**Background**
A car body shop hangs bare steel side doors on one body type. A door weighs 25 kg, and carrying it by hand strains people and spoils the gaps. The shop wants a hand-guided pneumatic door-hanging fixture, suspended overhead, with a stand that hands it the doors. Its tooling supplier will build four a year, counting sister lines.

**Goals**
- One operator picks, carries, docks and holds the door while its hinges are bolted.
- Gaps repeat within ±0.5 mm after setting. Every contact point can be adjusted and measured.
- The skin stays unmarked. The fixture withdraws straight outward from the hung door.
- Three doors wait at the pick. They are loaded 2.5 m to one side of it.
- Travel is at least 2.6 × 2.1 m, with 0.5 m of lift. Steady push with a door is at most 80 N.

**Constraints**
- Door: 800 mm long, 610 mm from hem to belt line, 100 mm deep, skin crowned to R 1800. Two 12 mm holes lie 544 mm apart, 50 mm above the hem. The lower hinge has an 8 mm pilot hole. The window pillar leans 45°.
- Body: the hung door's hem is 730 mm above the floor. There are two holes for 16 mm locators, and flanges at front pillar and roof. The skid has a landing plate 400 mm long, 491 mm above the floor.
- Nothing rises above 4.2 m. The hall's steel bears 350 kg, door included.
- A body locator takes 550 N vertically; the fixture's handgrips take 300 N at their ends.
- Supply is 6 bar air and 24 V, 40 W continuous.
- Two-hand control to ISO 13851 and an emergency stop. Neither stop nor loss of air or power may drop anything.
- Oily sheet, indoors, two shifts.
- Middle price. The maker mills, turns, grinds, welds, cuts sheet, paints and wires. Foundries, moulders, heat treaters, gear cutters and component dealers supply the rest.

---

**Holding an oily door**

The door weighs 25 × 9.81 = 245 N. My first thought is to carry it on suction alone. Five 40 mm cups at 0.7 bar pull 88 N each, 440 N in all. With friction of 0.2 on oily sheet they resist only 88 N of sliding, so the door would slip. The cups therefore only draw the skin on to its seats, and two pins in the 12 mm holes bear the weight.

One pin is round and one is a diamond, which takes up 0.3 mm either way in the holes' pitch. Each slides in a bronze bush that ends 5 mm short of the skin, and enters the door by 6 mm. The round pin stands nearer the door's middle and bears 320/544 of the weight, 144 N. At 8 mm from the bush that is 1.2 N·m, which would be about 21 MPa even in the diamond's 8.3 mm waist. The cylinder behind only pushes. The pins are case-hardened 16MnCr5, their journals ground to 11.95 mm.

Two hooks reach through the window and close behind the belt flange. For the walk, two catches also close under the hem. They open 200 mm short of the body, so nothing is trapped behind the skin afterwards.

All nine clamps on the fixture are bought toggle units of 25 N·m. Closed, the link is 1.5° from dead centre, inside a friction angle of about 4°, so they stay locked without air. A plain cylinder and lever would let go. At roof and front pillar the clamp closes on the body's flange against an anvil on its own side, so the frame bears no clamping force there.

**Hanging it level**

I estimate the fixture at 135 kg. With the door that is 160 kg, or 1,570 N. A chain hoist could lift it, but the operator must float the pegs into the body by hand, and a hoist holds a height, not a force. I choose an air balancer of 2.5 kN with a safety brake, set to "loaded" or "empty" by a detented valve. That valve is fed ahead of the soft-start valve, so a stop leaves the balance alone.

The door and the units that hold it put the centre of mass ahead of the main frame. I therefore crank the top beam 200 mm toward the door and hang the fixture 95 mm ahead of the frame's face. Slots give 12 mm of adjustment either way along the beam. A thrust bearing in the swivel lets the operator turn from the stand to the line, 47°.

Steel I-beams 100 mm high, at 8.1 kg/m, would weigh about 40 % more than aluminium crane rail. That eats into the hall's 350 kg, and the operator has to push the bridge. Runway and bridge are therefore enclosed aluminium rail, 70 × 100 mm. With the carriage the bridge bears about 215 kg. At mid-span 2,110 N × 2,200 / 4 = 1.16 kN·m. On a section modulus of 48 cm³ that is 24 MPa, with 2.5 mm of sag.

**A frame that keeps its points**

A bolted profile frame is quick to build, but a knock against the body can slip a joint and lose every setting. I weld S235 tube: 60 × 60 × 2.5 for most of the main frame, and tube 40 mm deep with 2 mm walls for a lighter frame that carries the seats. Tubes are sawn and vented; plates are laser-cut. At four a year no casting pattern or mould would pay.

Welding pulls the frame out of true, so seats, legs and most clamps stand on feet screwed and dowelled to 12 mm pads that are faced and drilled after welding. Packs of shims, nominally 5 mm, set most of the contacts. Five measuring bushes under caps let the shop check the frame and the roof clamp later.

The seats are milled acetal, tangent to the crowned skin, each with a cup in its pocket. Pressure pads are polyurethane or acetal. Pegs, measuring bushes and the hinge probe are turned and hardened, because they rub on steel.

**Docking**

Two legs roll on to the landing plate and two pegs enter the body. A sprung or hand-set hinge gauge would be cheaper, but it must stay out of the way at the pick and during the walk. A clamp actuator therefore holds a 7.9 mm probe swung up by 135° until the fixture has docked. It then lowers the probe, and a slide with 50 mm of stroke brings it to the hinge. The arm is under 2 kg at about 0.15 m, so it needs 3 N·m of the 25 available. Swung up, it is off dead centre, so a stop or loss of air would drop it beside the operator's grip. A pilot-operated check valve must trap its air, as on any clamp whose open arm could fall, with a hand vent for the fitter, since shutting off the supply no longer empties it. The slide's 32 mm cylinder pulls 415 N at 6 bar, and hardened dogs, not the cylinder, end its stroke.

**Three doors in waiting**

A rack with fixed slots would make the operator hunt for each door. My stand keeps three doors on their hems in the lanes of an acetal roller bed, each with its window pillar run into a V. The fixture always takes the outer lane. It rolls the door back 40 mm and lifts it 25 mm, which clears the rollers' outer rims by 15 mm.

The stand rolls along a floor rail and is pinned at the pick. Loaded it weighs about 192 kg; at 0.5 m/s that is 24 J, against 44 J in the shock absorber that meets each end stop.

**Air and wires**

Twelve impulse valves sit behind the panel and keep their state without current. Palm buttons feed only their coils. Bundles of 4 mm tube run to five coupling blocks on the frame, so a failed hose is changed locally. One conduit brings the supply down in a loop.

**Building it**

The frame is welded, machined and painted. Clamps, pins and seats are built up as units and screwed on, then the box and valve panel. The rails go up, the bridge and carriage run in, and the fixture is hung. The stand follows. Last, the contacts are measured and shimmed, and loss of air is tried. A worn unit comes off its dowels and goes back without a new survey.

**Checking against the brief**

- Door of 25 kg, one operator: met; 1,570 N against 2,500 N of lift.
- Travel and lift: met, 3.0 × 2.4 m and 0.635 m against 2.6 × 2.1 m and 0.5 m. The full runway is free only once the fixture is clear of the stand.
- Height: met, 3,745 mm at the top of the runway, under 4,200 mm.
- Load on the hall: about 290 kg estimated; to be weighed.
- Push: 241 kg rolling at 2 % needs 47 N, before hose drag; to be tested.
- Gaps of ±0.5 mm: pin play in the door is 0.05 mm, or 0.15 mm at the diamond, with 0.05 mm more in each bush. The whole chain is to be tested.
- Every contact adjustable: missed at the sill guide, which is screwed straight to its leg and needs a shim pack and longer screws, and at the roof rest, whose solid 20 mm spacer must become a shim pack; met elsewhere. Seats, pegs, rollers and the pads on the clamps' fingers are shimmed. So are the gap finger, the sill stop's pad and the anvils, which have a loose acetal face for it; fixed, each would keep whatever error the frame leaves. The probe has two packs at its holder, since its hole fixes both height and depth. The height of the door pins is set at the body pegs. Measuring each contact from the five bushes is to be tried.
- Unmarked skin: what bears on it is acetal or rubber, and the steel pins should touch only their holes; to be tested. Straight withdrawal: met; the hooks open by 90°, and the pins' tips, 14 mm deep, draw back 25 mm.
- Three doors, loaded 2.5 m aside: met; the stand runs 2.94 m that way.
- Body locator, 550 N: met in the peg's angle. At the tip, 98 mm from the angle's first screw, it gives 54 N·m and 58 MPa there, against 235 MPa for S235. The peg's M10 thread isn't shown: 550 N × 70 mm = 38.5 N·m at its 24 mm shoulder needs about 11 kN of preload, so a tightening torque has to be specified. The post then brings 550 N × 221 mm = 122 N·m to the upright's 2.5 mm wall, where local bending is to be tested.
- Handgrips, 300 N: to be tested. The longest puts 95 N·m into its 55 × 10 mm arm, 116 MPa at a screw hole, which is safe at half of S235's yield. The bar's M12 thread isn't: 81 N·m at its shoulder needs 15 kN of preload, 207 MPa before the twist of tightening, so the bar must be of 42CrMo4. At the upright 128 N·m arrives, and a side plate that lapped it by only 25 mm might bend the 2.5 mm wall. The plate therefore reaches across the upright's full 60 mm, below the sail rest's post, and is welded at both side walls. They share the load as 128 / 0.06 = 2.1 kN on the far wall and 2.4 kN on the near one, under 10 MPa along 100 mm of wall. The grip beside the stand's hand lever is only for squeezing; the stand has its own handle for pushing.
- Power: met, 34.5 W continuous of 40 W. Valve pulses on the stand add 6 W briefly.
- Two-hand control and stop: provided. Holding at a stop or on loss of air or power: missed until air is trapped in the hinge arm's clamp, in the roof clamp, whose open arm stands out level, in the roof slide, which could slip 25 mm down its 32° slope, and in the roof rest, which could sink as far. Where the check valves and their pilot tubes fit at these units' ports has to be worked out; everything is then to be tested with the air dumped.
- Oil and two shifts: NBR and acetal stand the oil. Life isn't shown; the shop's yearly count of doors has to be set against the units' rated cycles.
- Price: not costed; the parts list and the shop's hours have to be priced.

Some weak spots stay open. At the ends of the bridge's travel the carriage hangs 100 mm outside the runway, and the far truck almost unloads; the enclosed rail keeps its wheels in, but its maker has to confirm it for uplift. The fixture hangs within about 2° of level, not dead level, because one hanging point serves both loaded and empty; if the pegs bind at that tilt, the point must shift with the load. The swivel has no stop, since one would only twist the chain; past about 135° the safety rope nears the chain tube, and telling the operators isn't enough: the rope's lower end must be free to turn about the swivel's axis, yet still catch the fixture if the swivel breaks. How such an anchor passes the conduit, the box and the valve panel has to be worked out. The trapped air, the rope's turning end, the grip bar's stronger steel and the shims at sill guide and roof rest aren't in the model below yet, and all of them hold up its release.

design.py (build123d, millimetres) builds the pieces and their assembly, and ends with product, the parts list, where each made piece names the folder of its shop programs. Its other words: bodies: what moves as one, the first standing still; joins: how the copies of a body hold; joints: a tree, each at 0 in the pose drawn; stops: copies that meet at the end of a range; loops: pins that close a linkage; couples: gears, screws, belts and cables; followers: pushed along until they touch; cables: drawn only; order: each copy with the way it comes from, and how far; show: about six seconds of the product at work; stands: false if it is held, hung or bolted down; mounted: what a wall, door or bench holds; carries: the load of its use; yearly: how many are made in a year; spec: the ratings, loads, sizes and flows of such a product; drives: what moves each axis; tools: tool points with their payload. Part 1 of 7:

FILE: design.py
"""Hand-guided pneumatic door-hanging fixture, on its chain, air balancer and overhead rails, with the stand that hands it the doors."""

from collections import defaultdict
from math import asin, atan, atan2, cos, degrees, hypot, radians, sin, sqrt, tan

from build123d import *


LEFT, RIGHT, FRONT, BACK, DOWN, UP = (-1, 0, 0), (1, 0, 0), (0, -1, 0), (0, 1, 0), (0, 0, -1), (0, 0, 1)
G18 = 9.7  # pipe thread G1/8
PITCH = {3: 0.5, 4: 0.7, 5: 0.8, 6: 1, 8: 1.25, G18: 0.907, 10: 1.5, 12: 1.75, 16: 1.5, 20: 1.5}
CLEAR = {3: 3.4, 4: 4.5, 5: 5.5, 6: 6.6, 8: 9, 10: 11, 12: 13.5}
COUNTERBORE = {4: 8, 5: 10, 6: 11}
WASHERS, WASHER_BORE = {6: (6.4, 12, 1.6), 8: (8.4, 16, 1.6), 16: (17, 30, 3)}, 13  # on plastics and over slots
INSERTS = {5: 7, 8: 8}  # lengths of the brass inserts in the seats


def grid(x, y):
    return [(-x, -y), (x, -y), (x, y), (-x, y)]


# Main frame. Its front face is y = 0, and the door lies before it.
MAIN, MAIN_WALL, VENT = 60, 2.5, 4
UPRIGHT_X, UPRIGHT_FOOT, CROSS_TOP, CARRIER_Z = 395, 740, 1430, 795
OUTSIDE, INSIDE = UPRIGHT_X + MAIN / 2, UPRIGHT_X - MAIN / 2
BEAM_LEFT, BEAM_LENGTH, BEAM_TOP, CRANK = -475, 900, 1770, 200
STRUT_DEPTH, STRUT_XS = 40, (-UPRIGHT_X, -30, 50, UPRIGHT_X)
STRUT_RISE = BEAM_TOP - MAIN - CROSS_TOP
STRUT_LEAN, STRUT_LENGTH = degrees(atan2(CRANK, STRUT_RISE)), hypot(CRANK, STRUT_RISE)
SPINE_LENGTH = CROSS_TOP - MAIN - CARRIER_Z - MAIN / 2
CAP = 3

# Seat frame, welded on the face of the main frame
LIGHT, LIGHT_WALL, RAIL_HEIGHT = 40, 2, 50
POST_X, LOW_RAIL_Z, TOP_RAIL_Z = 325, 915, 1280
SEAT_FRAME_FOOT, SEAT_FRAME_TOP = LOW_RAIL_Z - RAIL_HEIGHT / 2, TOP_RAIL_Z + RAIL_HEIGHT / 2
GUSSET = 4
RAIL_GUSSET = [(0, 0), (85, 0), (85, 4), (14, 16), (4, 45), (0, 45)]
POST_GUSSET = [(0, 0), (28, 0), (28, 4), (4, 70), (0, 70)]
STRUT_GUSSET = [(0, 0), (36, 0), (36, -4), (4, -150), (0, -150)]
TIE, TIE_XS = (60, 105, 8), (-170, 225)

# Every unit stands on a foot, screwed and dowelled to a welded pad
PAD, FOOT, PAD_SIZE = 12, 10, (90, 60)
PAD_SCREWS, PAD_DOWELS, PAD_DOWEL = grid(34, 17), [(-34, 0), (34, 0)], 6
STAND = PAD + FOOT
BLADE, SHIM = 10, 5
SMALL_PAD, SMALL_PAD_SCREWS = (80, 40, 10), [(10, 0), (30, 0)]

# Seats: a polymer rest round a vacuum cup
RISER, RISER_HEIGHT = (40, 30, 2), 90
KEY_ROOM = 7  # a head that is turned on its riser stands off by this, to free the foot's screws
SEAT_HEAD, SEAT_SCREWS, SEAT = (84, 72, 8), grid(33, 27), 28
SQUARE_SEAT, LONG_SEAT, LONG_SEAT_SHIFT = (92, 82), (108, 80), 11
POCKET, POCKET_DEPTH, CUP_DIAMETER, SEAT_PORT_Z = 46, 12, 40, 5.5
SKIN = LIGHT + STAND + RISER_HEIGHT + SEAT_HEAD[2] + SHIM + SEAT  # from the frame to the crown of the door's skin; the body's sill and the flats of its pillars lie in this plane
SEATS = {  # the pad's middle and turn, the middle of the seat's face, and the seat's turn
    "upper left seat": ((-350, 1302), 0, (-350, 1238), 0),
    "upper right seat": ((303, 1286), 90, (363 + KEY_ROOM, 1286), 0),
    "lower left seat": ((-288, 925), 0, (-288, 865), 180),
    "middle seat": ((28, 912), 0, (28, 812), 0),
    "lower right seat": ((335, 968), 0, (335, 908), 0),
}

# The door. Its skin is crowned and curls away from the frame toward hem and belt line; its inner panel is flat and begins 25 above the hem
DOOR_FRONT, DOOR_REAR, DOOR_FOOT, DOOR_BELT, PAYLOAD = -400, 400, 730, 1340, 25  # its edges, belt line and kg; it is 100 deep behind the crown
SAIL_TOP, PILLAR_LEAN = 1450, 45  # the skin runs on above the belt line as the mirror's sail, 100 long; from its top the window pillar, 30 thick, leans back
HINGE_AT = (-388, -250, 917)  # mouth of the pilot hole of 8 in the lower hinge, on the door's front face; it lies open, since the car's wing is fitted later
CROWN_Z, CROWN_RADIUS, HEM, BELT_FLANGE = 1100, 1800, 3, 2  # behind the belt flange lies the glass slot, 35 wide


def skin(z):
    """From the frame to the door's skin at that height."""
    return round(SKIN + (z - CROWN_Z) ** 2 / (2 * CROWN_RADIUS), 1)


# Toggle clamp of 25 mm bore: X is its shaft, Z runs from cylinder to head, and the arm closes toward -Y
CLAMP_HALF, CLAMP_FACE, CLAMP_BACK, CLAMP_LENGTH = 19, -18, 40, 160
CLAMP_SCREWS = [(y, z) for y in (-4, 26) for z in (-50, -80)]
CLAMP_DOWELS, CLAMP_DOWEL = [(-4, -65), (26, -65)], 5
CLAMP_BACK_SCREWS = [(x, z) for x in (-10, 10) for z in (-38, -66)]
CLAMP_PORTS, CLAMP_PLUG = [(-8, 22), (12, 33)], (0, 50, -8)
TOGGLE_CRANK, TOGGLE_OFFSET, TOGGLE_ROD, TOGGLE_LOCK = 15, 22, 109, 1.5  # closed, the link is this many degrees off dead centre and its friction angle is 4: it locks
TOGGLE_LINK = TOGGLE_OFFSET / cos(radians(TOGGLE_LOCK))
ARM_END, ARM_SCREWS, CLAMP_SWING, WIDE_SWING, CLAMP_TORQUE = 70, (-14, 14), 90, 135, 25
SILL_LEG_X = 272
CLAMP_PIVOT, SILL_PIVOT, HEM_PIVOT, HEM_CLAMP_Z = (125, 90), (130, 249), (100, 90), 854  # from the frame's face, and along it from the pad's middle
CLAMP_BLADE = [(0, -25), (45, -25), (70, -4), (119, -4), (119, 52), (60, 52), (25, 25), (0, 25)]
HEM_BLADE = [(0, -25), (30, -25), (50, -4), (94, -4), (94, 48), (40, 48), (20, 25), (0, 25)]
SILL_LEG = [(0, -25), (125, -25), (125, 226), (66, 226), (40, 90), (0, 25)]
SILL_LEG_WINDOWS = [(85, 70), (88, 122)]
YOKE, YOKE_Z, YOKE_SCREW = 20, -126, CLAMP_HALF + BLADE / 2  # it hooks over the leg's edge, and its second screw bears on the clamp's cylinder
YOKE_OUTLINE = [(-28, 0), (-19.5, 0), (-19.5, 17), (29.2, 17), (29.2, 7), (38, 7), (38, 27), (-28, 27)]

# Fingers lie in the arm's X-Z plane, from its end face
FINGER = 20
DOOR_FINGER, DOOR_TOE = [(-25, 0), (66, 0), (66, 58), (40, 58), (40, 42), (21, 42), (21, 12), (-25, 12)], (50, 30)
SHORT_FINGER, SHORT_TOE = [(-25, 0), (37, 0), (37, 40), (30, 54), (20, 54), (20, 12), (-25, 12)], (25, 30)
HOOK_FINGER, HOOK_TOE = [(-25, 0), (28, 0), (28, -22), (48, -22), (48, 24), (24, 24), (24, 12), (-25, 12)], (38, 1)
SILL_FINGER, SILL_TOE = [(-25, 0), (28, 0), (28, -14), (80, -14), (80, 28), (34, 28), (24, 12), (-25, 12)], (62, 7)
BELT_FINGER, BELT_TOE = [(-25, 0), (28, 0), (28, -62), (54, -62), (54, -18), (44, 4), (28, 20), (21, 20), (21, 12), (-25, 12)], (40, -40)
PILLAR_FINGER = [(-25, 0), (28, 0), (28, -62), (52, -62), (52, -16), (26, 12), (-25, 12)]
ROOF_FINGER = [(-25, 0), (28, 0), (28, -62), (60, -62), (60, 4), (46, 30), (22, 30), (22, 12), (-25, 12)]
CONTACT, CONTACT_SCREWS = (24, 38, 12), [(0, -10), (0, 10)]  # soft pads are shimmed to 0.4 of squeeze, about 200 N each

# The door hangs on its pins. Two hooks reach through the window, behind the belt flange, and draw it on to the seats; the flange gives 0.5.
# Two catches close under and behind the hem for the walk to the body, and swing down before the fixture docks. Both profiles lie along the arm, from the toe
HOOK, HOOK_BASE, HEEL = 25, 6, 12
BELT_NOSE = skin(DOOR_BELT) + BELT_FLANGE - 0.5 - (LIGHT + CLAMP_PIVOT[0] + ARM_END + BELT_TOE[1])
BELT_HOOK = [(-19, 0), (27, 0), (27, 12), (21, 44), (BELT_NOSE + 2, 44), (BELT_NOSE, 38), (BELT_NOSE, HOOK_BASE), (-19, HOOK_BASE)]
HEM_NOSE = skin(DOOR_FOOT) + HEM + 0.5 - (HEM_PIVOT[0] + ARM_END + HEEL + DOOR_TOE[1])
HEM_HOOK = [(-19, 0), (31, 0), (31, 24), (27, 24), (HEM_NOSE, CONTACT[2]), (15, CONTACT[2]), (15, HOOK_BASE), (-19, HOOK_BASE)]
HEEL_DROP = HEM_CLAMP_Z - HEM_PIVOT[1] + FINGER / 2 + SHIM + CONTACT[2] - DOOR_FOOT  # the heel sets the finger down, so that the closed catch just meets the hem

# Legs that roll on to the landing plate of the body's skid. It is 400 long and ends short of the sill clamps, which close beside it under the sill
LEG, LEG_XS, LEG_ROUND, LEG_FOOT_SCREWS = 36, (-140, 158), 9, grid(9, 15)
ROLLER_LEG = [(0, -25), (45, -25), (45, 80), (126, 150), (126, 232), (96, 232), (60, 175), (5, 175), (5, 210), (-35, 210), (-35, 140), (0, 90)]
LEG_FACE, LEG_BLOCK_SCREWS, LEG_TAIL_SCREWS = 126, (170, 210), [(-15, 170), (-15, 195)]
LEG_BLOCK, LEG_BLOCK_TOP = (32, 26, 105), 152
FORK, FORK_SCREWS, ROLLER, ROLLER_PIN, ROLLER_DROP = (32, 26, 38), [(0, -8), (0, 8)], (24, 11.6), 6, 30
FORK_TAPER, FORK_TIP = 14, 8  # the cheeks taper inside the roller's tread, so that the roller meets the plate's edge first
SILL_STOP, STOP_DEPTH = [(0, -12), (16, -12), (16, 98), (-24, 98), (-24, 47), (0, 47)], 25  # it steps under the leg's tail
STOP_PAD, STOP_PAD_AT, STOP_PAD_SCREWS = (40, 18, 8), (-4, 74), [(-11, 0), (11, 0)]
SILL_GUIDE = [(-22, -12), (22, -12), (22, 80), (-8, 170), (-22, 170)]

# Compact cylinder of 25 mm bore, for pins and pushers: its face is z = 0
COMPACT, COMPACT_SCREWS, COMPACT_PORTS, STROKE = (36, 48, 65), [(18, -30), (-18, -50)], (-9, -52), 25
COMPACT_NOSE, COMPACT_FACE, COMPACT_Y, SPACER = 6, 128, 15, 20
PUSHER_BLADE = [(0, -25), (124, -25), (124, 42), (50, 42), (30, 25), (0, 25)]
DOOR_PIN, PIN_ENTRY = 11.95, 6  # for the door's lower trim holes of 12
DIAMOND, DIAMOND_FLATS, DIAMOND_ANGLE, DIAMOND_LENGTH = 11.85, 8.3, 30, 10  # its lands are 3 wide, and take up 0.3 either way in the holes' pitch
PIN_COLLAR, PIN_SHIM, PUSHER_GAP = 7, 1, 2  # the shim rings set a pin's depth and turn the diamond upright
ROD_END = STAND + COMPACT_FACE + COMPACT_NOSE
PIN_LAND, PUSHER_LENGTH = round(skin(CARRIER_Z - COMPACT_Y) - ROD_END - STROKE + PIN_ENTRY - PIN_SHIM), SKIN - ROD_END - PUSHER_GAP
PIN_BUSH, PIN_BUSH_AT, GUIDE_DOWELS, GUIDE_DOWEL = (12, 16, 25), 41, [(-12, -14), (12, -50)], 5  # the bush ends 5 short of the skin and bears the door's weight; the rod only pushes

# Guided cylinder of 20 mm bore: it lies on z = 0 and pushes toward +X
GUIDED, GUIDED_SCREWS, GUIDED_FACE, GUIDED_TAPS, GUIDED_SIDE_TAPS, GUIDED_PORTS = (85, 68, 34), grid(30, 14.5), 54, (8, 26), (-13, 13), (-17, 19)
SLIDE_PAD = (104, 70, 10)
GAP_SLIDE, ROOF_SLIDE, ROOF_SLOPE = (490, -125, 1245), (283, 1718), 32
SLIDE_POST = 200
GAP_FINGER, GAP_FINGER_THICKNESS = [(0, -22), (9, -22), (9, 33), (37, 53), (37, 87), (25, 87), (25, 65), (0, 43)], 20
GAP_REGULATOR, GAP_REGULATOR_X, REGULATOR_LUG = (26, 44, 24), 481, (26, 58, 6)
ROOF_BLOCK, ROOF_BLOCK_SCREWS, ROOF_DATUM = (GUIDED_FACE, 138, -42, 40, 2, 72), [(-30, 45), (-4, 45)], (22, 45)
ROOF_PIVOT, ROOF_BLADE = (-84, 108), [(-100, 16), (40, 16), (40, 72), (-100, 72)]
# An anvil on the clamp's own side backs the body's flange, at the roof and at the front pillar, so the frame bears no clamping force
ROOF_ANVIL, ANVIL = [(-49, -41), (34, -41), (34, -90), (-14, -90), (-49, -50)], 32
ANVIL_PAD, ANVIL_PAD_AT = 8, -ARM_END - BELT_TOE[1]  # its loose face lies on a shim, under the finger's pad

# Outrigger: a setting slide on two size 12 profile rails carries the hinge arm
OUTRIGGER_Z, OUTRIGGER_Y, SETTING_STROKE, HINGE_PIVOT_X = 1088, -90, 50, -595
GUIDE_HEIGHT, GUIDE_YS, GUIDE_X, GUIDE_LENGTH = 13, (OUTRIGGER_Y - 33, OUTRIGGER_Y + 33), -510, 220
GUIDE_SCREWS, BLOCK_XS, BLOCK_SCREWS = (-100, -50, 0, 50, 100), (-485, -435), grid(7.5, 10)
TABLE, TABLE_TOP = 9, OUTRIGGER_Z - BLADE / 2 - GUIDE_HEIGHT
BRACKET = 9  # bracket and table are of 10 mm plate: the bracket is faced after welding, and the table is ground
OUTRIGGER_BRACKET = [(-419, -STAND), (-371, -STAND), (-371, -60), (-410, -140), (-506, -140), (-506, -40), (-440, -40)]
TABLE_OUTLINE = [(-635, -135), (-392, -135), (-392, -45), (-498, -45), (-490, 122), (-530, 122), (-545, -45), (-635, -45), (-635, -63), (-610, -63), (-610, -117), (-635, -117)]
STOP_PIN_X, STOP_PIN, DOG, DOG_SCREWS = -425, 7, (28, 18, 10), [(-6.5, 0), (6.5, 0)]  # the pin is the dog point of a hardened set screw
DOG_XS = (STOP_PIN_X + (STOP_PIN + DOG[0]) / 2, STOP_PIN_X - SETTING_STROKE - (STOP_PIN + DOG[0]) / 2)
ROD_Y, ROD_Z, LUG_X, LUG, LUG_SCREWS, CYLINDER_X = 97, 1040, -502, (16, 48, 36), (-15, 15), -370
CYLINDER_SCREWS, CYLINDER_PORTS = grid(16.25, 16.25), (-14, -140)  # ISO 15552, 32 mm bore
CYLINDER_STROKE, COUPLING = 60, (22, 40)  # 5 to spare behind each dog; a floating joint takes up the lug's misalignment
HOLDER, HOLDER_PLATE, KNUCKLE, KNUCKLE_FLAT, PROBE_PILOT, PROBE_ENTRY = 12, (24, 50), (48, 32), 20, 7.9, 21
HOLDER_ARM = [(12, 12), (-12, 12), (-29, -5), (-71, -5), (-71, -29), (-19, -29), (12, 0)]
HOLDER_FLANGE, FLANGE_AT, FLANGE_SCREWS = (52, 24, 8), (-45, -17), [(-19, 0), (19, 0)]  # a shim behind the flange sets the probe's depth, and one on the holder's plate its height
STAY, STAY_LEAN = (22, 3, 215), 16
HOLDER_TUBE = OUTRIGGER_Y - HOLDER_PLATE[1] / 2 - HOLDER - SHIM - HOLDER_FLANGE[2] - HINGE_AT[1] - KNUCKLE[1] / 2

# Round cylinder of 20 mm bore, held by the thread at its tail: that shoulder is z = 0
ROUND_LENGTH, ROUND_NOSE, ROUND_TAIL, ROUND_PORTS, PROBE, ROOF_ROD = 120, 8, 18, (10, 108), 50, 85
MAST, MAST_X, MAST_Y, MAST_HEIGHT, ROOF_REST_AT = 25, 384, -187, 315, (410, -320)  # the rest reaches over the roof's edge
ROOF_REST, ROOF_PAD, ROOF_PAD_SCREWS = (60, 50, 50), (64, 44, 20), [(-18, 0), (18, 0)]

# Small rests, body pegs and measuring points
REST_BLOCK, REST_SHIFT, SWITCH_X = (56, 36, 20), 16, 30
REST_POST, REST_SCREWS, REST_THREAD = (16, 32, SKIN - SHIM - REST_BLOCK[2]), [(0, -9), (0, 9)], 12
SAIL_RESTS = {"upper switch": (-405, 1396), "lower switch": (-374, 1348)}  # on the skin of the door's sail
ROOF_POST = 55  # it brings the roof rest 45 before the plugs of the hub beside it
PEG_ANGLE, PEG_WALL, PEG_WIDTH, PEG_EDGE, PEG_X = 60, 10, 62, 18, 26  # a shim under the angle sets the peg's height, and a ring behind its shoulder its depth
PEG_STUD, PEG_SHOULDER, PEG_LENGTH, PEG_HOLE_Z, PEG_RING = 15, 42, 70, 20, 30
PEG_POST, PEG_SCREWS, PEG_DOWELS, PEG_DOWEL = (30, 40, SKIN - PEG_SHOULDER - PEG_WALL - 2 * SHIM), [(0, -12), (0, 12)], [(-8, 0), (8, 0)], 5
PEG_SEAT, PEG_RISE = 20, 10  # from the post's end to the middle of the shim on its top, and from its axis up to the peg's
GAUGE_FINGER = [(-14, 18), (12, 18), (40, -14), (72, -33), (66, -46), (16, -35), (14, -76), (40, -78), (40, -88), (2, -88), (2, -24), (-14, -14)]
GAUGE_AT, GAUGE_PIN = (-392, 905), (58, -35)
DATUM_BOSS, DATUM_BUSH, DATUM_CAP, CAP_RING = (24, 30), (8, 12, 12), (36, 14), (5.5, 1.5, -6)
BUSH_LEAD, BUSH_LEAD_ANGLE = 2, 20  # the cap's ring slips in over it
PEG_LUG, DATUM_LUG = [(0, 0), (70, 0), (70, 55), (22, 117), (0, 117)], (32, 28, BLADE)
SIDE_PLATE, GRIP_ARM = (130, 120, 10), [(0, 0), (0, -60), (55, -130), (55, -190), (110, -190), (110, -30), (80, 0)]
SIDE_TONGUE = (40, 100)  # it crosses the upright below the sail rest's post, and ends 5 past it for the weld
GRIP_AT, GRIP_BLOCK, GRIP_NECK, GRIP_LENGTH, GRIP_CAP = (-82, 1140), (42, 50, 58), (42, 78), 145, (38, 46)
STEM, STEM_BEND, STEM_RUNS, STEM_TURN, STEM_DIP = (25, 2), 60, (38, 125), 57, 19
THUMB_COLLAR, THUMB_TURN = (36, 12, -124), 80
HANDLE_RUNS, HANDLE_Z = (50, 130), 1225
GUARD, GUARD_X, GUARD_SHIFT, GUARD_BOSS, GUARD_SCREWS = (95, 380, 4), 48, 12, (20, 25), [(0, -120), (0, 130)]

# Box and valve panel
ANGLE, ANGLE_WALL, ANGLE_LENGTH, ANGLE_SCREWS, ANGLE_GAUGE, ANGLE_FOOT = 30, 3, 260, (115, 245), 17, 5
ANGLE_Z = BEAM_TOP + SMALL_PAD[2] + ANGLE_FOOT
BOX, BOX_DEPTH, LID, BOX_X, BOX_Y, BOX_Z = 250, 180, 20, -340, -195, 1995
BOX_GLANDS = [(78, 50), (52, 50), (26, 50), (0, 50), (-26, 50), (-52, 50)]
CHASSIS, CHASSIS_SCREWS, LID_SCREWS = (200, 200, 3), grid(90, 90), grid(113, 113)
DIN_Y, DIN_SCREWS = 40, (-88, 88)
PANEL, PANEL_X, PANEL_Y, PANEL_Z = (450, 250, 3), 326, -167, 2004
SERVICE_AT, SERVICE_SCREWS = (-100, 83), [(-45, 0), (47, 0)]
ISLAND_AT, ISLAND_SCREWS, VALVES, VALVE_PITCH = (-92, -30), grid(88, 25), 12, 14
EJECTOR_AT, LOGIC_ATS, UNIT_SCREWS = (26, 60), [(22, -50), (174, -12)], [(0, -12), (0, 12)]
NAME_PLATE, NAME_PLATE_AT = (75, 32, 1), (-65, -36)
BULKHEADS = [(82 + 20 * k, -75) for k in range(6)]
DISTRIBUTOR_X, DISTRIBUTOR_Z = 150, 890
HUB_PLATE, HUB_AT, HUB_SCREWS = (60, 65, 6), (-259, 10), [(-20, 0), (20, 0)]
SENSOR_BOX, SENSOR_BOX_AT, HUB_POST = (64, 64, 36), (300, 1365), 66
HORN_PLATE, HORN_AT = (178, 56, 10), (454, 1740)

# Suspension
HANG_X, HANG_Y, LIFT_PLATE = -52, -95, (160, 145, 12)  # over the centre of mass within 2 degrees about each axis, empty and loaded
EYE_SHIFT = 12  # either way, in slots, to hang the fixture level
SWIVEL_Z, SWIVEL_SCREWS, SWIVEL_HEIGHT, SWIVEL_ROOM = BEAM_TOP + LIFT_PLATE[2], grid(23, 23), 40, 24
THRUST, CLEVIS, CLEVIS_SLOT = (15, 28, 9), (30, 30, 113), (7, 14)  # thrust ball bearing 51102
SHANK_STUD, LOCK_PIN, LOCK_PIN_Z = 20, 4, 13  # a spring pin through clevis and shank locks their thread
WIRE, LINK_PITCH, LINK_WIDTH, LINKS, LINK_BITE = 6, 42, 24, 17, 0.3
SPARE_LINKS, SPARE_LEAN = 3, 35  # the clevis takes the chain short: the first spare link lies on its round, and the others hang from that
TUBE, TUBE_END, TUBE_TOP, TUBE_TURN, TUBE_FLANGE, TUBE_SCREWS = 70, 2228, 3200, 35, 12, grid(22, 22)
LIFT_UP, LIFT_DOWN, DRUM, DRUM_Z = 235, 400, 154, 3335
CRADLE_HALF, CRADLE_TOP, BALANCER_SCREWS, REEL_X = 175, 3465, grid(30, 90), -38
RUNWAY_TRAVEL, BRIDGE_TRAVEL, SPAN, PROFILE = 3000, 2400, 2200, (70, 100)
TROLLEY, TROLLEY_DROP, TROLLEY_YS, TROLLEY_SCREWS, BUFFER = 150, 35, (-135, 135), [(0, -50), (0, 50)], 60
SADDLE_PIN, SADDLE_PIN_Z, SADDLE_X = 10, -13, 10  # the carriage swings across the bridge on its trolleys' pins, over its centre of mass, so the chain can't wring the wheels
TRUCK, TRUCK_WHEELBASE, TRUCK_FLOAT = 800, 700, 4  # one end truck is led by side rollers, and the other floats by this either way
COIL, TOW_ARM, TOW_POST, TOW_SCREWS = 32, 570, 650, [(-34, 0), (34, 0)]
RUNWAY_COIL_ZS = (3480, 3020)
BRIDGE_COIL_ZS = (3380, 3330)
RUNWAY_AHEAD, BRIDGE_AHEAD = 1000, 300  # the middle of each travel, from where the fixture hangs
RUNWAY_LENGTH = RUNWAY_TRAVEL + TRUCK + 2 * BUFFER
BRIDGE_LENGTH = BRIDGE_TRAVEL + TROLLEY + 2 * TROLLEY_YS[1] + 2 * BUFFER
TOW_AT = SPAN / 2 + 300

# Door stand: X runs across its near end, from the tall post, and Y along it
STAND_AT, STAND_TURN, STAND_WIDTH, STAND_LENGTH = (1830, 135), -43, 610, 1490
CASTOR, CASTOR_HEIGHT, CASTOR_SCREWS, CASTOR_PLATE = 80, 95, grid(30, 22), (80, 64, 10)
DECK = CASTOR_HEIGHT + CASTOR_PLATE[2] + MAIN
TALL_POST_YS, SHORT_POST_YS, BED_YS = (MAIN / 2, 230), (500, 930, 1360), (480, 1240)
DECK_TIE_YS = (MAIN + LIGHT / 2, TALL_POST_YS[1], *BED_YS)
TALL_POST, SHORT_POST, SIDE_TIE_ZS, ARM_LENGTH, REAR_ARM = 1200, 770, (480, 600), 375, 525
BRACE_RUN, BRACE_RISE, KNEE_RUN, KNEE_RISE, BRACE_TIE_Z = 505, 750, 260, 180, 470
SHORT_TIE, LINK_TIE = TALL_POST_YS[1] - TALL_POST_YS[0] - LIGHT, SHORT_POST_YS[0] - TALL_POST_YS[1] - LIGHT
POLE_FOOT, POLE, RUNG_ZS = 400, 2570, (660, 890)  # its top passes under the bridge's tow post
OUTER_RAIL, OUTER_RAIL_Y, RAIL_TIE, RAIL_TIE_YS, STAND_VALVE_YS = 700, 920, (25, 36, 10), (600, 920, 1240), (590, 850, 1110)

# Three doors stand on their hems in the lanes of a roller bed. The fixture picks from the outer lane; the operator moves the other two up
BED_X, BED_Y, BED_Z, BED_SIDE, BED_LEG, BED_LUG, BED_SCREW_ZS, LOW_TIE_Z = -365, 920, 420, (940, 100, 4), 200, (40, 100, 10), (420, 445), 225
BED_ROLLER, BED_ROLLER_YS, BED_SHAFT, HEM_Z, DOOR_STOP_Y = (90, 50, 160), (560, 850, 1140), 16, 480, 520
EDGE_RIM, EDGE_GROOVE = 70, 26  # an edge roller's groove lies this near its end, so that the fixture's legs pass outside the bed with 18 to spare
LANES, PICK_DROP = [BED_X + k * (BED_ROLLER[2] + 0.5) for k in (-1, 0, 1)], DOOR_FOOT - HEM_Z
LOW_GUARD, LOW_GUARD_WALL = [(-740, 250), (-50, 250), (-50, 358), (-560, 358), (-560, 465), (-740, 365)], 3
GUARD_LUG, GUARD_LUG_XS, GUARD_LUG_ZS = (70, 190, 8), (-590, -75), (285, 340)
BUMPER, BUMPER_BEND, BUMPER_RUNS, BUMPER_AT, BUMPER_SCREWS = 16, 32, (180, 32), (-560, 260), (95, 165)

# Over each lane a guide plate reaches back to a stop with a V. The door's window pillar runs into it, which keeps the door upright and ends its run
CHUTE_X, CHUTE, CHUTE_WALL, CHUTE_SCREWS, CHUTE_PAD_SCREWS = 76, (128, 205), 5, [(-30, 20), (30, 20)], [(-30, 135), (30, 135)]
CHUTE_WING, CHUTE_LEAN, CHUTE_GUSSET = [(0, 60), (0, 130), (45, 130), (115, -105), (205, -290), (185, -325), (122, -298), (55, -113), (35, 60)], 22, (26, 45)
CHUTE_FOOT, CHUTE_FOOT_SCREWS, CHUTE_RISE = (140, 50, 10), grid(60, 14), 45
DOOR_STOP, DOOR_STOP_Z, DOOR_STOP_SCREWS = 36, 1240, (-4, 28)
VEE_Y = DOOR_STOP_Y + (DOOR_STOP_Z + PICK_DROP - SAIL_TOP) * tan(radians(PILLAR_LEAN))
VEE = [(12, -16), (CHUTE_X + CHUTE[0] / 2 - CHUTE_WALL, -16), (CHUTE_X + CHUTE[0] / 2 - CHUTE_WALL, 40), (67, 40), (24, -3), (12, 9)]  # from the lane's groove and the V's root

# Side mechanism: two cylinders hang from the posts, and each swings a shaft under the bed by its rod and lever. The first raises three forks, which centre the hems;
# the second raises two pawls
LEVER_X, LEVER_REACH, LEVER_STROKE, LEVER, LEVER_PIN = -70, 37, 50, (15, 10, 10), 10  # the lever's radii at shaft and pin, and its thickness
LEVER_SWING = 2 * degrees(atan2(LEVER_STROKE / 2, LEVER_REACH))
SHAFT, SHAFT_Z, SHAFT_BUSH, SHAFT_PLAY = 16, 390, (18, 6, 24, 1), 0.5  # the bush's outside and length, and its flange
HANGER, HANGER_Z, HANGER_PAD_Z, EYE, EYE_REACH = 20, 800, 52, 26, 22
HANGER_OUTLINE = [(-33, -12), (-13.2, -12), (-13.2, 16), (13.2, 16), (13.2, -12), (33, -12), (33, 12), (70, 12), (70, 92), (30, 92), (-33, 50)]
HANGER_YS = [y - LIGHT / 2 - SMALL_PAD[2] - HANGER / 2 for y in SHORT_POST_YS[1:]]
SHAFT_YS, LEVER_CASE, ROD_CLEVIS = [y + LEVER_REACH for y in HANGER_YS], 94 + LEVER_STROKE, (20, 52, 40)
CLEVIS_PIN, CLIP = (14, 2, 24), (8, 16, 1)  # the pin's head and length; groove, outside and thickness of its clip
CLIP_AT = ROD_CLEVIS[0] + 0.3
LEVER_ROD = HANGER_Z - EYE_REACH - LEVER_CASE - SHAFT_Z - LEVER_STROKE / 2 - ROD_CLEVIS[2]  # from the cylinder's face to the clevis
PEDESTAL, PEDESTAL_FOOT, PEDESTAL_SCREWS, PEDESTAL_PAD = (44, 30), (100, 20), (-37, 37), (120, 50, 12)
PEDESTAL_X = LEVER_X - LEVER[2] / 2 - SHAFT_PLAY - SHAFT_BUSH[3] - PEDESTAL[0] / 2
PADDLE, HEM_FORK = 25, [(24, -15), (24, 112), (20, 112), (2, HEM_Z - SHAFT_Z)]  # the fork's right half
PAWL_NOSE = DOOR_STOP_Y + DOOR_REAR - DOOR_FRONT - SHAFT_YS[1]
PAWL = [(-15, -15), (15, -15), (15, 100), (2, 130), (PAWL_NOSE, 130), (PAWL_NOSE, 105), (-15, 80)]
GATE_X, GATE_Z, GATE_SWING, GATE_BLADE = 20, 1005, 120, (62, 65, 10)
GATE_FINGER, GATE_TOE, GATE_PAD, GATE_PAD_SCREWS = [(-25, 0), (42, 0), (42, 122), (20, 122), (20, 12), (-25, 12)], (20, 108), (50, 28, 20), [(0, -7), (0, 7)]

# The stand's controls
CONSOLE, CONSOLE_WALL, CONSOLE_X, CONSOLE_Y, CONSOLE_DROP, CONSOLE_LEAN = (150, 200, 100), 3, -360, 80, 155, 18
CONSOLE_SCREWS, CONSOLE_LUG_SCREWS, CONSOLE_GLANDS, BUTTON_HOLE = grid(66, 91), [(-20, -80), (20, -80)], [(-45, 65), (-10, 65)], 22.3
MUSHROOM_AT, LAMP_AT, SELECTOR_AT = (-48, 5), (-52, -48), (-35, 30)
PUSH_BUTTON_ATS = [(40, -48), (40, 5)]  # hold and release
STAND_HANDLE_Z, LEVER_PLATE_Z, LEVER_PLATE, GRIP_POST, GRIP_POST_X, LEVER_VALVE_AT = 930, 1030, (116, 72, 6), 155, 70, (62, 15)
HAND_LEVER, HAND_LEVER_AT, HAND_LEVER_SWING = (8, 180, 18), (33, -22), 7
STAND_REGULATOR_AT, STAND_BOX_X, STAND_PLATE_ZS, STAND_TAG_Z = (205, 950), 85, (705, 785), 1310

# The stand rolls across, along the floor rail, and its far end rides on it in two tall brackets. In each a pair of flanged rollers embraces the rail and hooks under it;
# between them a pin locks the stand at the place of the pick
FLOOR_RAIL_Y, FLOOR_RAIL_Z, FLOOR_RAIL_ENDS, FLOOR_FEET = 1700, 105, (-3500, 1000), [770 - 840 * k for k in range(6)]
FLOOR_FOOT, FLOOR_POST, FLOOR_ANCHORS, RAIL_STOP = (60, 130, 6), 10, [(0, -48), (0, 48)], (96, 40, 8)
BRACKET_X, BRACKET_Y, BRACKET_WALL, BRACKET_EDGE, STUB_X = 195, 1636, 8, 60, -60  # from the stand's middle; the other sizes in X run outward from the wheel
GUIDE_BRACKET = [(-95, 100), (-25, 100), (-25, 35), (BRACKET_EDGE, 35), (BRACKET_EDGE, 172), (20, 172), (20, 216), (BRACKET_EDGE, 216), (BRACKET_EDGE, 270), (-5, 270), (-45, 232), (-95, 170)]
SHELF, SHELF_GUSSET = (86, 100, 10), [(0, 0), (80, 0), (80, 4), (4, 38), (0, 38)]
SHOE, SHOE_X, SHOE_PLAY, TRACK_ROLLER, TRACK_FLANGE = (50, 120, 12), -70, 0.5, 32, (50, 6)
ABSORBER, ABSORBER_X = (20, 100, 30), BRACKET_EDGE - 1  # thread, length and stroke of the shock absorber behind each bracket; the bracket meets the stop before it bottoms
ABSORBER_LUG, ABSORBER_LUG_X, ABSORBER_Y, ABSORBER_NUT = (40, 40, 10), 10, 24, 10
TRACK_YS = [side * (LIGHT / 2 + TRACK_ROLLER / 2 + 0.1) for side in (-1, 1)]
LOCK_X, LOCK_Y, LOCK_HOLE = -STAND_WIDTH / 2, FLOOR_RAIL_Y - LIGHT / 2 - PIN_BUSH_AT - PIN_BUSH[2] - 3, 12.5  # the middle of the cylinder's face
LOCK_PLATE = (LOCK_Y - STAND_LENGTH - 4, 60, 10)


# ---------------------------------------------------------------- features
BASE = (Align.CENTER, Align.CENTER, Align.MIN)


def frame(origin, x, z):
    return Location(Plane(origin, x_dir=x, z_dir=z))


def front(x, z, y=0, turn=0):
    return frame((x, y, z), RIGHT, FRONT) * Rot(0, 0, turn)


def back(x, z, y=MAIN, turn=0):
    return frame((x, y, z), LEFT, BACK) * Rot(0, 0, turn)


def outline(points, radius=0, on=Plane.XY):
    """A closed outline; its corners are rounded, but for those on x = 0, which meet another piece."""
    with BuildSketch(on) as sketch:
        area = sum(a[0] * b[1] - a[1] * b[0] for a, b in zip(points, points[1:] + points[:1]))
        Polygon(*(points if area > 0 else points[::-1]), align=None)
        if radius:
            fillet([v for v in sketch.vertices() if abs(v.X) > 0.01], radius)
    return sketch.sketch


def oblong(width, height, radius=3, at=(0, 0), on=Plane.XY):
    with BuildSketch(on) as sketch:
        with Locations(at):
            RectangleRounded(width, height, radius)
    return sketch.sketch


def plate(points, thickness, radius=0):
    extrude(outline(points, radius), thickness, dir=UP)


def slab(width, height, thickness, radius=3, at=(0, 0)):
    extrude(oblong(width, height, radius, at), thickness)


def block(x0, x1, y0, y1, z0, z1, mode=Mode.ADD):
    with Locations((x0, y0, z0)):
        Box(x1 - x0, y1 - y0, z1 - z0, align=Align.MIN, mode=mode)


def rods(diameter, length, way, starts, mode=Mode.ADD):
    with Locations(*[Plane(start, z_dir=way) for start in starts]):
        Cylinder(diameter / 2, length, align=BASE, mode=mode)


def holes(diameter, depth, way, starts):
    rods(diameter, depth, way, starts, Mode.SUBTRACT)


def level(points, z):
    return [(x, y, z) for x, y in points]


def through(diameter, thickness, points):
    holes(diameter, thickness, UP, level(points, 0))


def tapped(size, depth, way, starts):
    """Blind threads, each with the tap drill's run-out under it."""
    holes(size, depth, way, starts)
    holes(size - PITCH[size], depth + 2 * PITCH[size], way, starts)


def counterbored(size, thickness, depth, points, diameter=None):
    through(CLEAR[size], thickness, points)
    holes(diameter or COUNTERBORE[size], depth, DOWN, level(points, thickness))


def turned(profile, mode=Mode.ADD):
    """A profile of (radius, z), turned about Z."""
    revolve(outline(profile, on=Plane.XZ), Axis.Z, mode=mode)


def threads(taps):
    for size, depth, way, starts in taps:
        holes(size, depth, way, starts)


def shifted(points, dx, dy=0):
    return [(x + dx, y + dy) for x, y in points]


def tube(width, depth, wall, length, lean=0):
    """Round-cornered stock along Z about its middle, both ends cut parallel, with a vent for welding."""
    with BuildPart() as part:
        with BuildSketch():
            RectangleRounded(width, depth, 2 * wall)
            RectangleRounded(width - 2 * wall, depth - 2 * wall, wall, mode=Mode.SUBTRACT)
        extrude(amount=length / 2 + depth, both=True)
        for end in (-1, 1):
            split(bisect_by=Plane((0, 0, end * length / 2), z_dir=(0, -end * sin(radians(lean)), -end * cos(radians(lean)))))
        holes(VENT, wall, FRONT, [(0, depth / 2, 0)])
    return part.part


def flat(points, thickness, radius=0):
    with BuildPart() as part:
        plate(points, thickness, radius)
    return part.part


def drilled(size, *patterns, at=(0, 0)):
    """A plate of (width, height, thickness) with (diameter, points) through it."""
    with BuildPart() as part:
        slab(*size, at=at)
        for diameter, points in patterns:
            through(diameter, size[2], points)
    return part.part


# ---------------------------------------------------------------- frame
def make_beam():
    return tube(MAIN, MAIN, MAIN_WALL, BEAM_LENGTH)


def make_strut():
    return tube(MAIN, STRUT_DEPTH, MAIN_WALL, STRUT_LENGTH, STRUT_LEAN)


def make_upright():
    return tube(MAIN, MAIN, MAIN_WALL, CROSS_TOP - MAIN - UPRIGHT_FOOT)


def make_cross_member():
    return tube(MAIN, MAIN, MAIN_WALL, 2 * OUTSIDE)


def make_carrier():
    return tube(MAIN, MAIN, MAIN_WALL, 2 * INSIDE)


def make_spine():
    return tube(MAIN, MAIN, MAIN_WALL, SPINE_LENGTH)


def make_seat_post():
    return tube(LIGHT, LIGHT, LIGHT_WALL, SEAT_FRAME_TOP - SEAT_FRAME_FOOT)


def make_seat_rail():
    return tube(LIGHT, RAIL_HEIGHT, LIGHT_WALL, 2 * POST_X - LIGHT)


def make_seat_spine():
    return tube(LIGHT, LIGHT, LIGHT_WALL, TOP_RAIL_Z - LOW_RAIL_Z - RAIL_HEIGHT)


def make_mast():
    return tube(MAST, MAST, LIGHT_WALL, MAST_HEIGHT)


def make_main_cap():
    return drilled((MAIN - 2, MAIN - 2, CAP))


def make_light_cap():
    return drilled((LIGHT - 2, LIGHT - 2, CAP))


def make_rail_gusset():
    return flat(RAIL_GUSSET, GUSSET)


def make_post_gusset():
    return flat(POST_GUSSET, GUSSET)


def make_strut_gusset():
    return flat(STRUT_GUSSET, GUSSET)


def make_tie_plate():
    return drilled(TIE)


def make_pad():
    return drilled((*PAD_SIZE, PAD), (8, PAD_SCREWS), (PAD_DOWEL, PAD_DOWELS))


def make_foot():
    return drilled((*PAD_SIZE, FOOT), (CLEAR[8], PAD_SCREWS), (PAD_DOWEL, PAD_DOWELS))


def make_leg_foot():
    """The leg's screws come from its underside"""
    with BuildPart() as part:
        add(make_foot())
        through(CLEAR[6], FOOT, LEG_FOOT_SCREWS)
        through(COUNTERBORE[6], 6.5, LEG_FOOT_SCREWS)
    return part.part


def make_small_pad():
    return drilled(SMALL_PAD, (6, SMALL_PAD_SCREWS))


def make_box_pad():
    return drilled(SMALL_PAD, (6, HUB_SCREWS))


def make_panel_shelf():
    return drilled((150, SMALL_PAD[1], SMALL_PAD[2]), (6, SMALL_PAD_SCREWS), at=(35, 0))


def make_slide_pad():
    return drilled(SLIDE_PAD, (4, GUIDED_SCREWS), at=(-7, 0))


def make_hub_plate():
    return drilled(HUB_PLATE, (4, HUB_SCREWS))


def make_horn_plate():
    return drilled(HORN_PLATE, (4, shifted(HUB_SCREWS, -32)))


def make_side_plate():
    width, height, thickness = SIDE_PLATE
    with BuildPart() as part:
        add(drilled(SIDE_PLATE, (4, shifted(HUB_SCREWS, -16, -28) + shifted(HUB_SCREWS, -10, 38))))
        block(width / 2 - 5, width / 2 + SIDE_TONGUE[0], -height / 2, SIDE_TONGUE[1] - height / 2, 0, thickness)
    return part.part


def make_lift_plate():
    x, y = SWIVEL_SCREWS[2]
    with BuildPart() as part:
        slab(*LIFT_PLATE, at=(22, -25))
        for side in (-1, 1):
            extrude(oblong(2 * (x + EYE_SHIFT) + CLEAR[8], CLEAR[8], 3, (0, side * y)), LIFT_PLATE[2], mode=Mode.SUBTRACT)
    return part.part


def make_ring_pad():
    return drilled((46, 46, 15), (10, [(0, 0)]))


def make_mast_head():
    return drilled((60, 168, 10), (16.5, [(0, 0)]), at=(-12, 64))


def make_peg_lug():
    return flat(PEG_LUG, BLADE)


def make_datum_lug():
    return drilled(DATUM_LUG)


def make_hub_post():
    return light_tube(HUB_POST)


def make_regulator_lug():
    return drilled(REGULATOR_LUG, (4, UNIT_SCREWS), at=(0, (REGULATOR_LUG[1] - GAP_REGULATOR[1]) / 2))


def make_peg_bar():
    return drilled((110, 50, 20), (10, [(0, 0)]))


def make_grip_arm():
    with BuildPart() as part:
        plate(GRIP_ARM, BLADE, 5)
        through(6, BLADE, [(-GRIP_AT[0] + side * 16, -160 + side * 20) for side in (-1, 1)])
    return part.part


def make_cylinder_lug():
    with BuildPart() as part:
        plate([(MAIN - ROD_Y, -28), (28, -28), (28, 28), (MAIN - ROD_Y, 28)], BLADE)
        through(30.5, BLADE, [(0, 0)])
        through(CLEAR[6], BLADE, CYLINDER_SCREWS)
    return part.part


def rest_bar(length):
    with BuildPart() as part:
        Box(*REST_POST[:2], length, align=BASE)
        tapped(6, REST_THREAD, DOWN, level(REST_SCREWS, length))
    return part.part


def make_rest_post():
    return rest_bar(REST_POST[2])


def make_roof_post():
    return rest_bar(ROOF_POST)


def on_skin(x, z, depth):
    """A plane that lies that far before the door's skin, and is parallel to it there."""
    return front(x, z, -skin(z)) * Rot(degrees(atan((z - CROWN_Z) / CROWN_RADIUS)), 0, 0) * Pos(0, 0, -depth)


def sail_places(name):
    """The root of a rest's post, and its end."""
    end = on_skin(*SAIL_RESTS[name], REST_BLOCK[2] + SHIM)
    return front(end.position.X, end.position.Z), end


def sail_end(name):
    root, end = sail_places(name)
    return Plane(root.inverse() * end)


def sail_post(name):
    end = sail_end(name)
    with BuildPart() as part:
        Box(*REST_POST[:2], 2 * SKIN, align=BASE)
        split(bisect_by=end, keep=Keep.BOTTOM)
        tapped(6, REST_THREAD, -end.z_dir, [end.from_local_coords(spot) for spot in REST_SCREWS])
    return part.part


def make_upper_sail_post():
    return sail_post("upper switch")


def make_lower_sail_post():
    return sail_post("lower switch")


def make_peg_post():
    def on_top(points, depth=0):
        return [(x, PEG_POST[1] / 2 - depth, PEG_POST[2] - PEG_SEAT + y) for x, y in points]

    with BuildPart() as part:
        Box(*PEG_POST, align=BASE)
        tapped(6, 14, FRONT, on_top(PEG_SCREWS))
        holes(PEG_DOWEL, 18, FRONT, on_top(PEG_DOWELS))
        with Locations(*[Plane(start, z_dir=FRONT) for start in on_top(PEG_DOWELS, 18)]):
            Cone(PEG_DOWEL / 2, 0, 0.3 * PEG_DOWEL, align=BASE, mode=Mode.SUBTRACT)
    return part.part


def make_slide_post():
    return tube(LIGHT, LIGHT, LIGHT_WALL, SLIDE_POST)


def make_datum_boss():
    with BuildPart() as part:
        Cylinder(DATUM_BOSS[0] / 2, DATUM_BOSS[1], align=BASE)
        through(DATUM_BUSH[1], DATUM_BOSS[1], [(0, 0)])
    return part.part


def make_datum_bush():
    bore, outside, length = DATUM_BUSH
    with BuildPart() as part:
        turned([(bore / 2, 0), (outside / 2 - 0.5, 0), (outside / 2 + 0.015, 1), (outside / 2 + 0.015, length),
                (bore / 2 + BUSH_LEAD * tan(radians(BUSH_LEAD_ANGLE)), length), (bore / 2, length - BUSH_LEAD)])
    return part.part


def make_datum_cap():
    """An O-ring on its stem, squeezed by a fifth, keeps it in the bush."""
    radius, height, stem = DATUM_CAP[0] / 2, DATUM_CAP[1], DATUM_BUSH[0] / 2 - 0.05
    root, z = DATUM_BUSH[0] / 2 - 0.8 * CAP_RING[1], CAP_RING[2]
    with BuildPart() as part:
        turned([(0, -10), (stem - 0.6, -10), (stem, -9), (stem, z - 1), (root, z - 1), (root, z + 1), (stem, z + 1), (stem, 0),
                (radius, 0), (radius, height - 3), (radius - 3, height), (0, height)])
    return part.part


def make_guard_boss():
    with BuildPart() as part:
        Cylinder(GUARD_BOSS[0] / 2, GUARD_BOSS[1], align=BASE)
        through(6, GUARD_BOSS[1], [(0, 0)])
    return part.part


def make_guard():
    return drilled(GUARD, (CLEAR[6], GUARD_SCREWS))


def make_name_plate():
    return drilled(NAME_PLATE)


def make_tag():
    return drilled((44, 24, 1))

# ---------------------------------------------------------------- seats
def seat_places(name):
    """Pad, riser and head; the seat's face is tangent to the door's skin."""
    pad_at, pad_turn, (x, z), turn = SEATS[name]
    pad = front(*pad_at, -LIGHT, pad_turn)
    head = on_skin(x, z, SEAT + SHIM + SEAT_HEAD[2])
    foot, top = (pad * Pos(0, 0, STAND)).position, (head * Pos(-KEY_ROOM * bool(pad_turn), 0, 0)).position
    along, across = (top - foot).normalized(), Plane(pad).x_dir
    return pad, frame((foot + top) / 2, across - along * across.dot(along), along), head * Rot(0, 0, turn)


def riser(name):
    """Its ends are cut to lie on the foot and under the head."""
    pad, at, head = seat_places(name)
    with BuildPart() as part:
        add(tube(*RISER, 3 * RISER_HEIGHT))
        split(bisect_by=Plane(at.inverse() * pad * Pos(0, 0, STAND)))
        split(bisect_by=Plane(at.inverse() * head), keep=Keep.BOTTOM)
    return part.part


def make_seat_riser():
    return riser("upper left seat")


def make_cross_seat_riser():
    return riser("upper right seat")


def make_left_seat_riser():
    return riser("lower left seat")


def make_low_seat_riser():
    return riser("middle seat")


def make_right_seat_riser():
    return riser("lower right seat")


def make_seat_head():
    return drilled(SEAT_HEAD, (6, SEAT_SCREWS))


def make_seat_shim():
    with BuildPart() as part:
        slab(*SEAT_HEAD[:2], SHIM)
        through(CLEAR[6], SHIM, SEAT_SCREWS)
        extrude(oblong(44, 48, 5), SHIM, mode=Mode.SUBTRACT)
    return part.part


def seat(size, shift):
    """The cup's stem opens into a cross bore, which leads to the fitting in the seat's edge; both screw into sealed-in brass inserts."""
    with BuildPart() as part:
        slab(*size, SEAT, 4, (shift, 0))
        extrude(oblong(POCKET, POCKET, 6, on=Plane.XY.offset(SEAT)), -POCKET_DEPTH, mode=Mode.SUBTRACT)
        counterbored(6, SEAT, 8, SEAT_SCREWS, WASHER_BORE)
        holes(9, INSERTS[8], DOWN, [(0, 0, SEAT - POCKET_DEPTH)])
        holes(5, 13, DOWN, [(0, 0, SEAT - POCKET_DEPTH)])
        holes(6, INSERTS[5], FRONT, [(0, size[1] / 2, SEAT_PORT_Z)])
        holes(4, size[1] / 2, FRONT, [(0, size[1] / 2, SEAT_PORT_Z)])
    return part.part


def make_square_seat():
    return seat(SQUARE_SEAT, 0)


def make_long_seat():
    return seat(LONG_SEAT, LONG_SEAT_SHIFT)


def make_rest_block():
    with BuildPart() as part:
        slab(*REST_BLOCK, at=(REST_SHIFT, 0))
        counterbored(6, REST_BLOCK[2], 8, REST_SCREWS, WASHER_BORE)
        through(8, REST_BLOCK[2], [(SWITCH_X, 0)])
    return part.part


def make_rest_shim():
    return drilled((24, REST_BLOCK[1], SHIM), (CLEAR[6], REST_SCREWS))


# ---------------------------------------------------------------- clamps
def on_blade(points, pivot):
    """Where points on the clamp's side lie on its blade."""
    return [(pivot[0] - STAND - y, pivot[1] + z) for y, z in points]


COMPACT_ON_BLADE = [(COMPACT_FACE + z, COMPACT_Y + y) for y, z in COMPACT_SCREWS]
COMPACT_ON_BLADE_TURNED = [(COMPACT_FACE + z, COMPACT_Y - y) for y, z in COMPACT_SCREWS]
GUIDE_DOWELS_ON_BLADE = [(COMPACT_FACE + z, COMPACT_Y + y) for y, z in GUIDE_DOWELS]


def clamp_blade(points, pivot):
    with BuildPart() as part:
        plate(points, BLADE, 5)
        through(CLEAR[6], BLADE, on_blade(CLAMP_SCREWS, pivot))
        through(CLAMP_DOWEL, BLADE, on_blade(CLAMP_DOWELS, pivot))
    return part.part


def make_clamp_blade():
    return clamp_blade(CLAMP_BLADE, CLAMP_PIVOT)


def make_hem_blade():
    return clamp_blade(HEM_BLADE, HEM_PIVOT)


def make_sill_leg():
    with BuildPart() as part:
        plate(SILL_LEG, BLADE, 5)
        through(CLEAR[6], BLADE, on_blade(CLAMP_SCREWS, SILL_PIVOT))
        through(CLAMP_DOWEL, BLADE, on_blade(CLAMP_DOWELS, SILL_PIVOT))
        through(5, BLADE, COMPACT_ON_BLADE)
        through(GUIDE_DOWEL, BLADE, GUIDE_DOWELS_ON_BLADE)
        through(32, BLADE, SILL_LEG_WINDOWS)
        tapped(5, 12, LEFT, [(SILL_LEG[1][0], SILL_PIVOT[1] + YOKE_Z, BLADE / 2)])
    return part.part


def make_sill_yoke():
    with BuildPart() as part:
        plate(YOKE_OUTLINE, YOKE)
        for size, x in ((CLEAR[5], YOKE_SCREW), (5, 0)):
            holes(size, 10, FRONT, [(x, YOKE_OUTLINE[-1][1], YOKE / 2)])
    return part.part


def finger(points, toe):
    with BuildPart() as part:
        plate(points, FINGER, 2)
        through(4, FINGER, shifted(CONTACT_SCREWS, *toe))
        holes(CLEAR[6], 12, BACK, [(x, 0, FINGER / 2) for x in ARM_SCREWS])
    return part.part


def make_door_finger():
    return finger(DOOR_FINGER, DOOR_TOE)


def make_short_finger():
    return finger(SHORT_FINGER, SHORT_TOE)


def make_hook_finger():
    return finger(HOOK_FINGER, HOOK_TOE)


def make_sill_finger():
    return finger(SILL_FINGER, SILL_TOE)


def make_belt_finger():
    return finger(BELT_FINGER, BELT_TOE)


def make_pillar_finger():
    return finger(PILLAR_FINGER, BELT_TOE)


def make_roof_finger():
    return finger(ROOF_FINGER, BELT_TOE)


def make_finger_heel():
    return drilled((50, HEEL_DROP + FINGER, HEEL), (CLEAR[6], [(x, 0) for x in ARM_SCREWS]), (6, [(x, HEEL_DROP) for x in ARM_SCREWS]), at=(0, HEEL_DROP / 2))


def hook(points):
    with BuildPart() as part:
        plate(points, HOOK, 1)
        holes(CLEAR[4], HOOK_BASE, FRONT, [(y, HOOK_BASE, HOOK / 2) for _, y in CONTACT_SCREWS])
    return part.part


def make_belt_hook():
    return hook(BELT_HOOK)


def make_hem_hook():
    return hook(HEM_HOOK)


def make_contact_pad():
    with BuildPart() as part:
        slab(*CONTACT)
        counterbored(4, CONTACT[2], 6, CONTACT_SCREWS)
    return part.part


def make_pad_shim():
    return drilled((*CONTACT[:2], SHIM), (CLEAR[4], CONTACT_SCREWS))


# ---------------------------------------------------------------- legs, pins, pegs and pushers
def make_roller_leg():
    with BuildPart() as part:
        plate(ROLLER_LEG, LEG, LEG_ROUND)
        fillet(part.edges().filter_by(Axis.Z).sort_by_distance((*ROLLER_LEG[-1], LEG / 2))[0], LEG_ROUND)
        tapped(6, 15, RIGHT, [(0, y, LEG / 2 + z) for z, y in LEG_FOOT_SCREWS])
        tapped(6, 14, LEFT, [(LEG_FACE, y, LEG / 2) for y in LEG_BLOCK_SCREWS])
        tapped(6, 16, DOWN, level(LEG_TAIL_SCREWS, LEG))
    return part.part
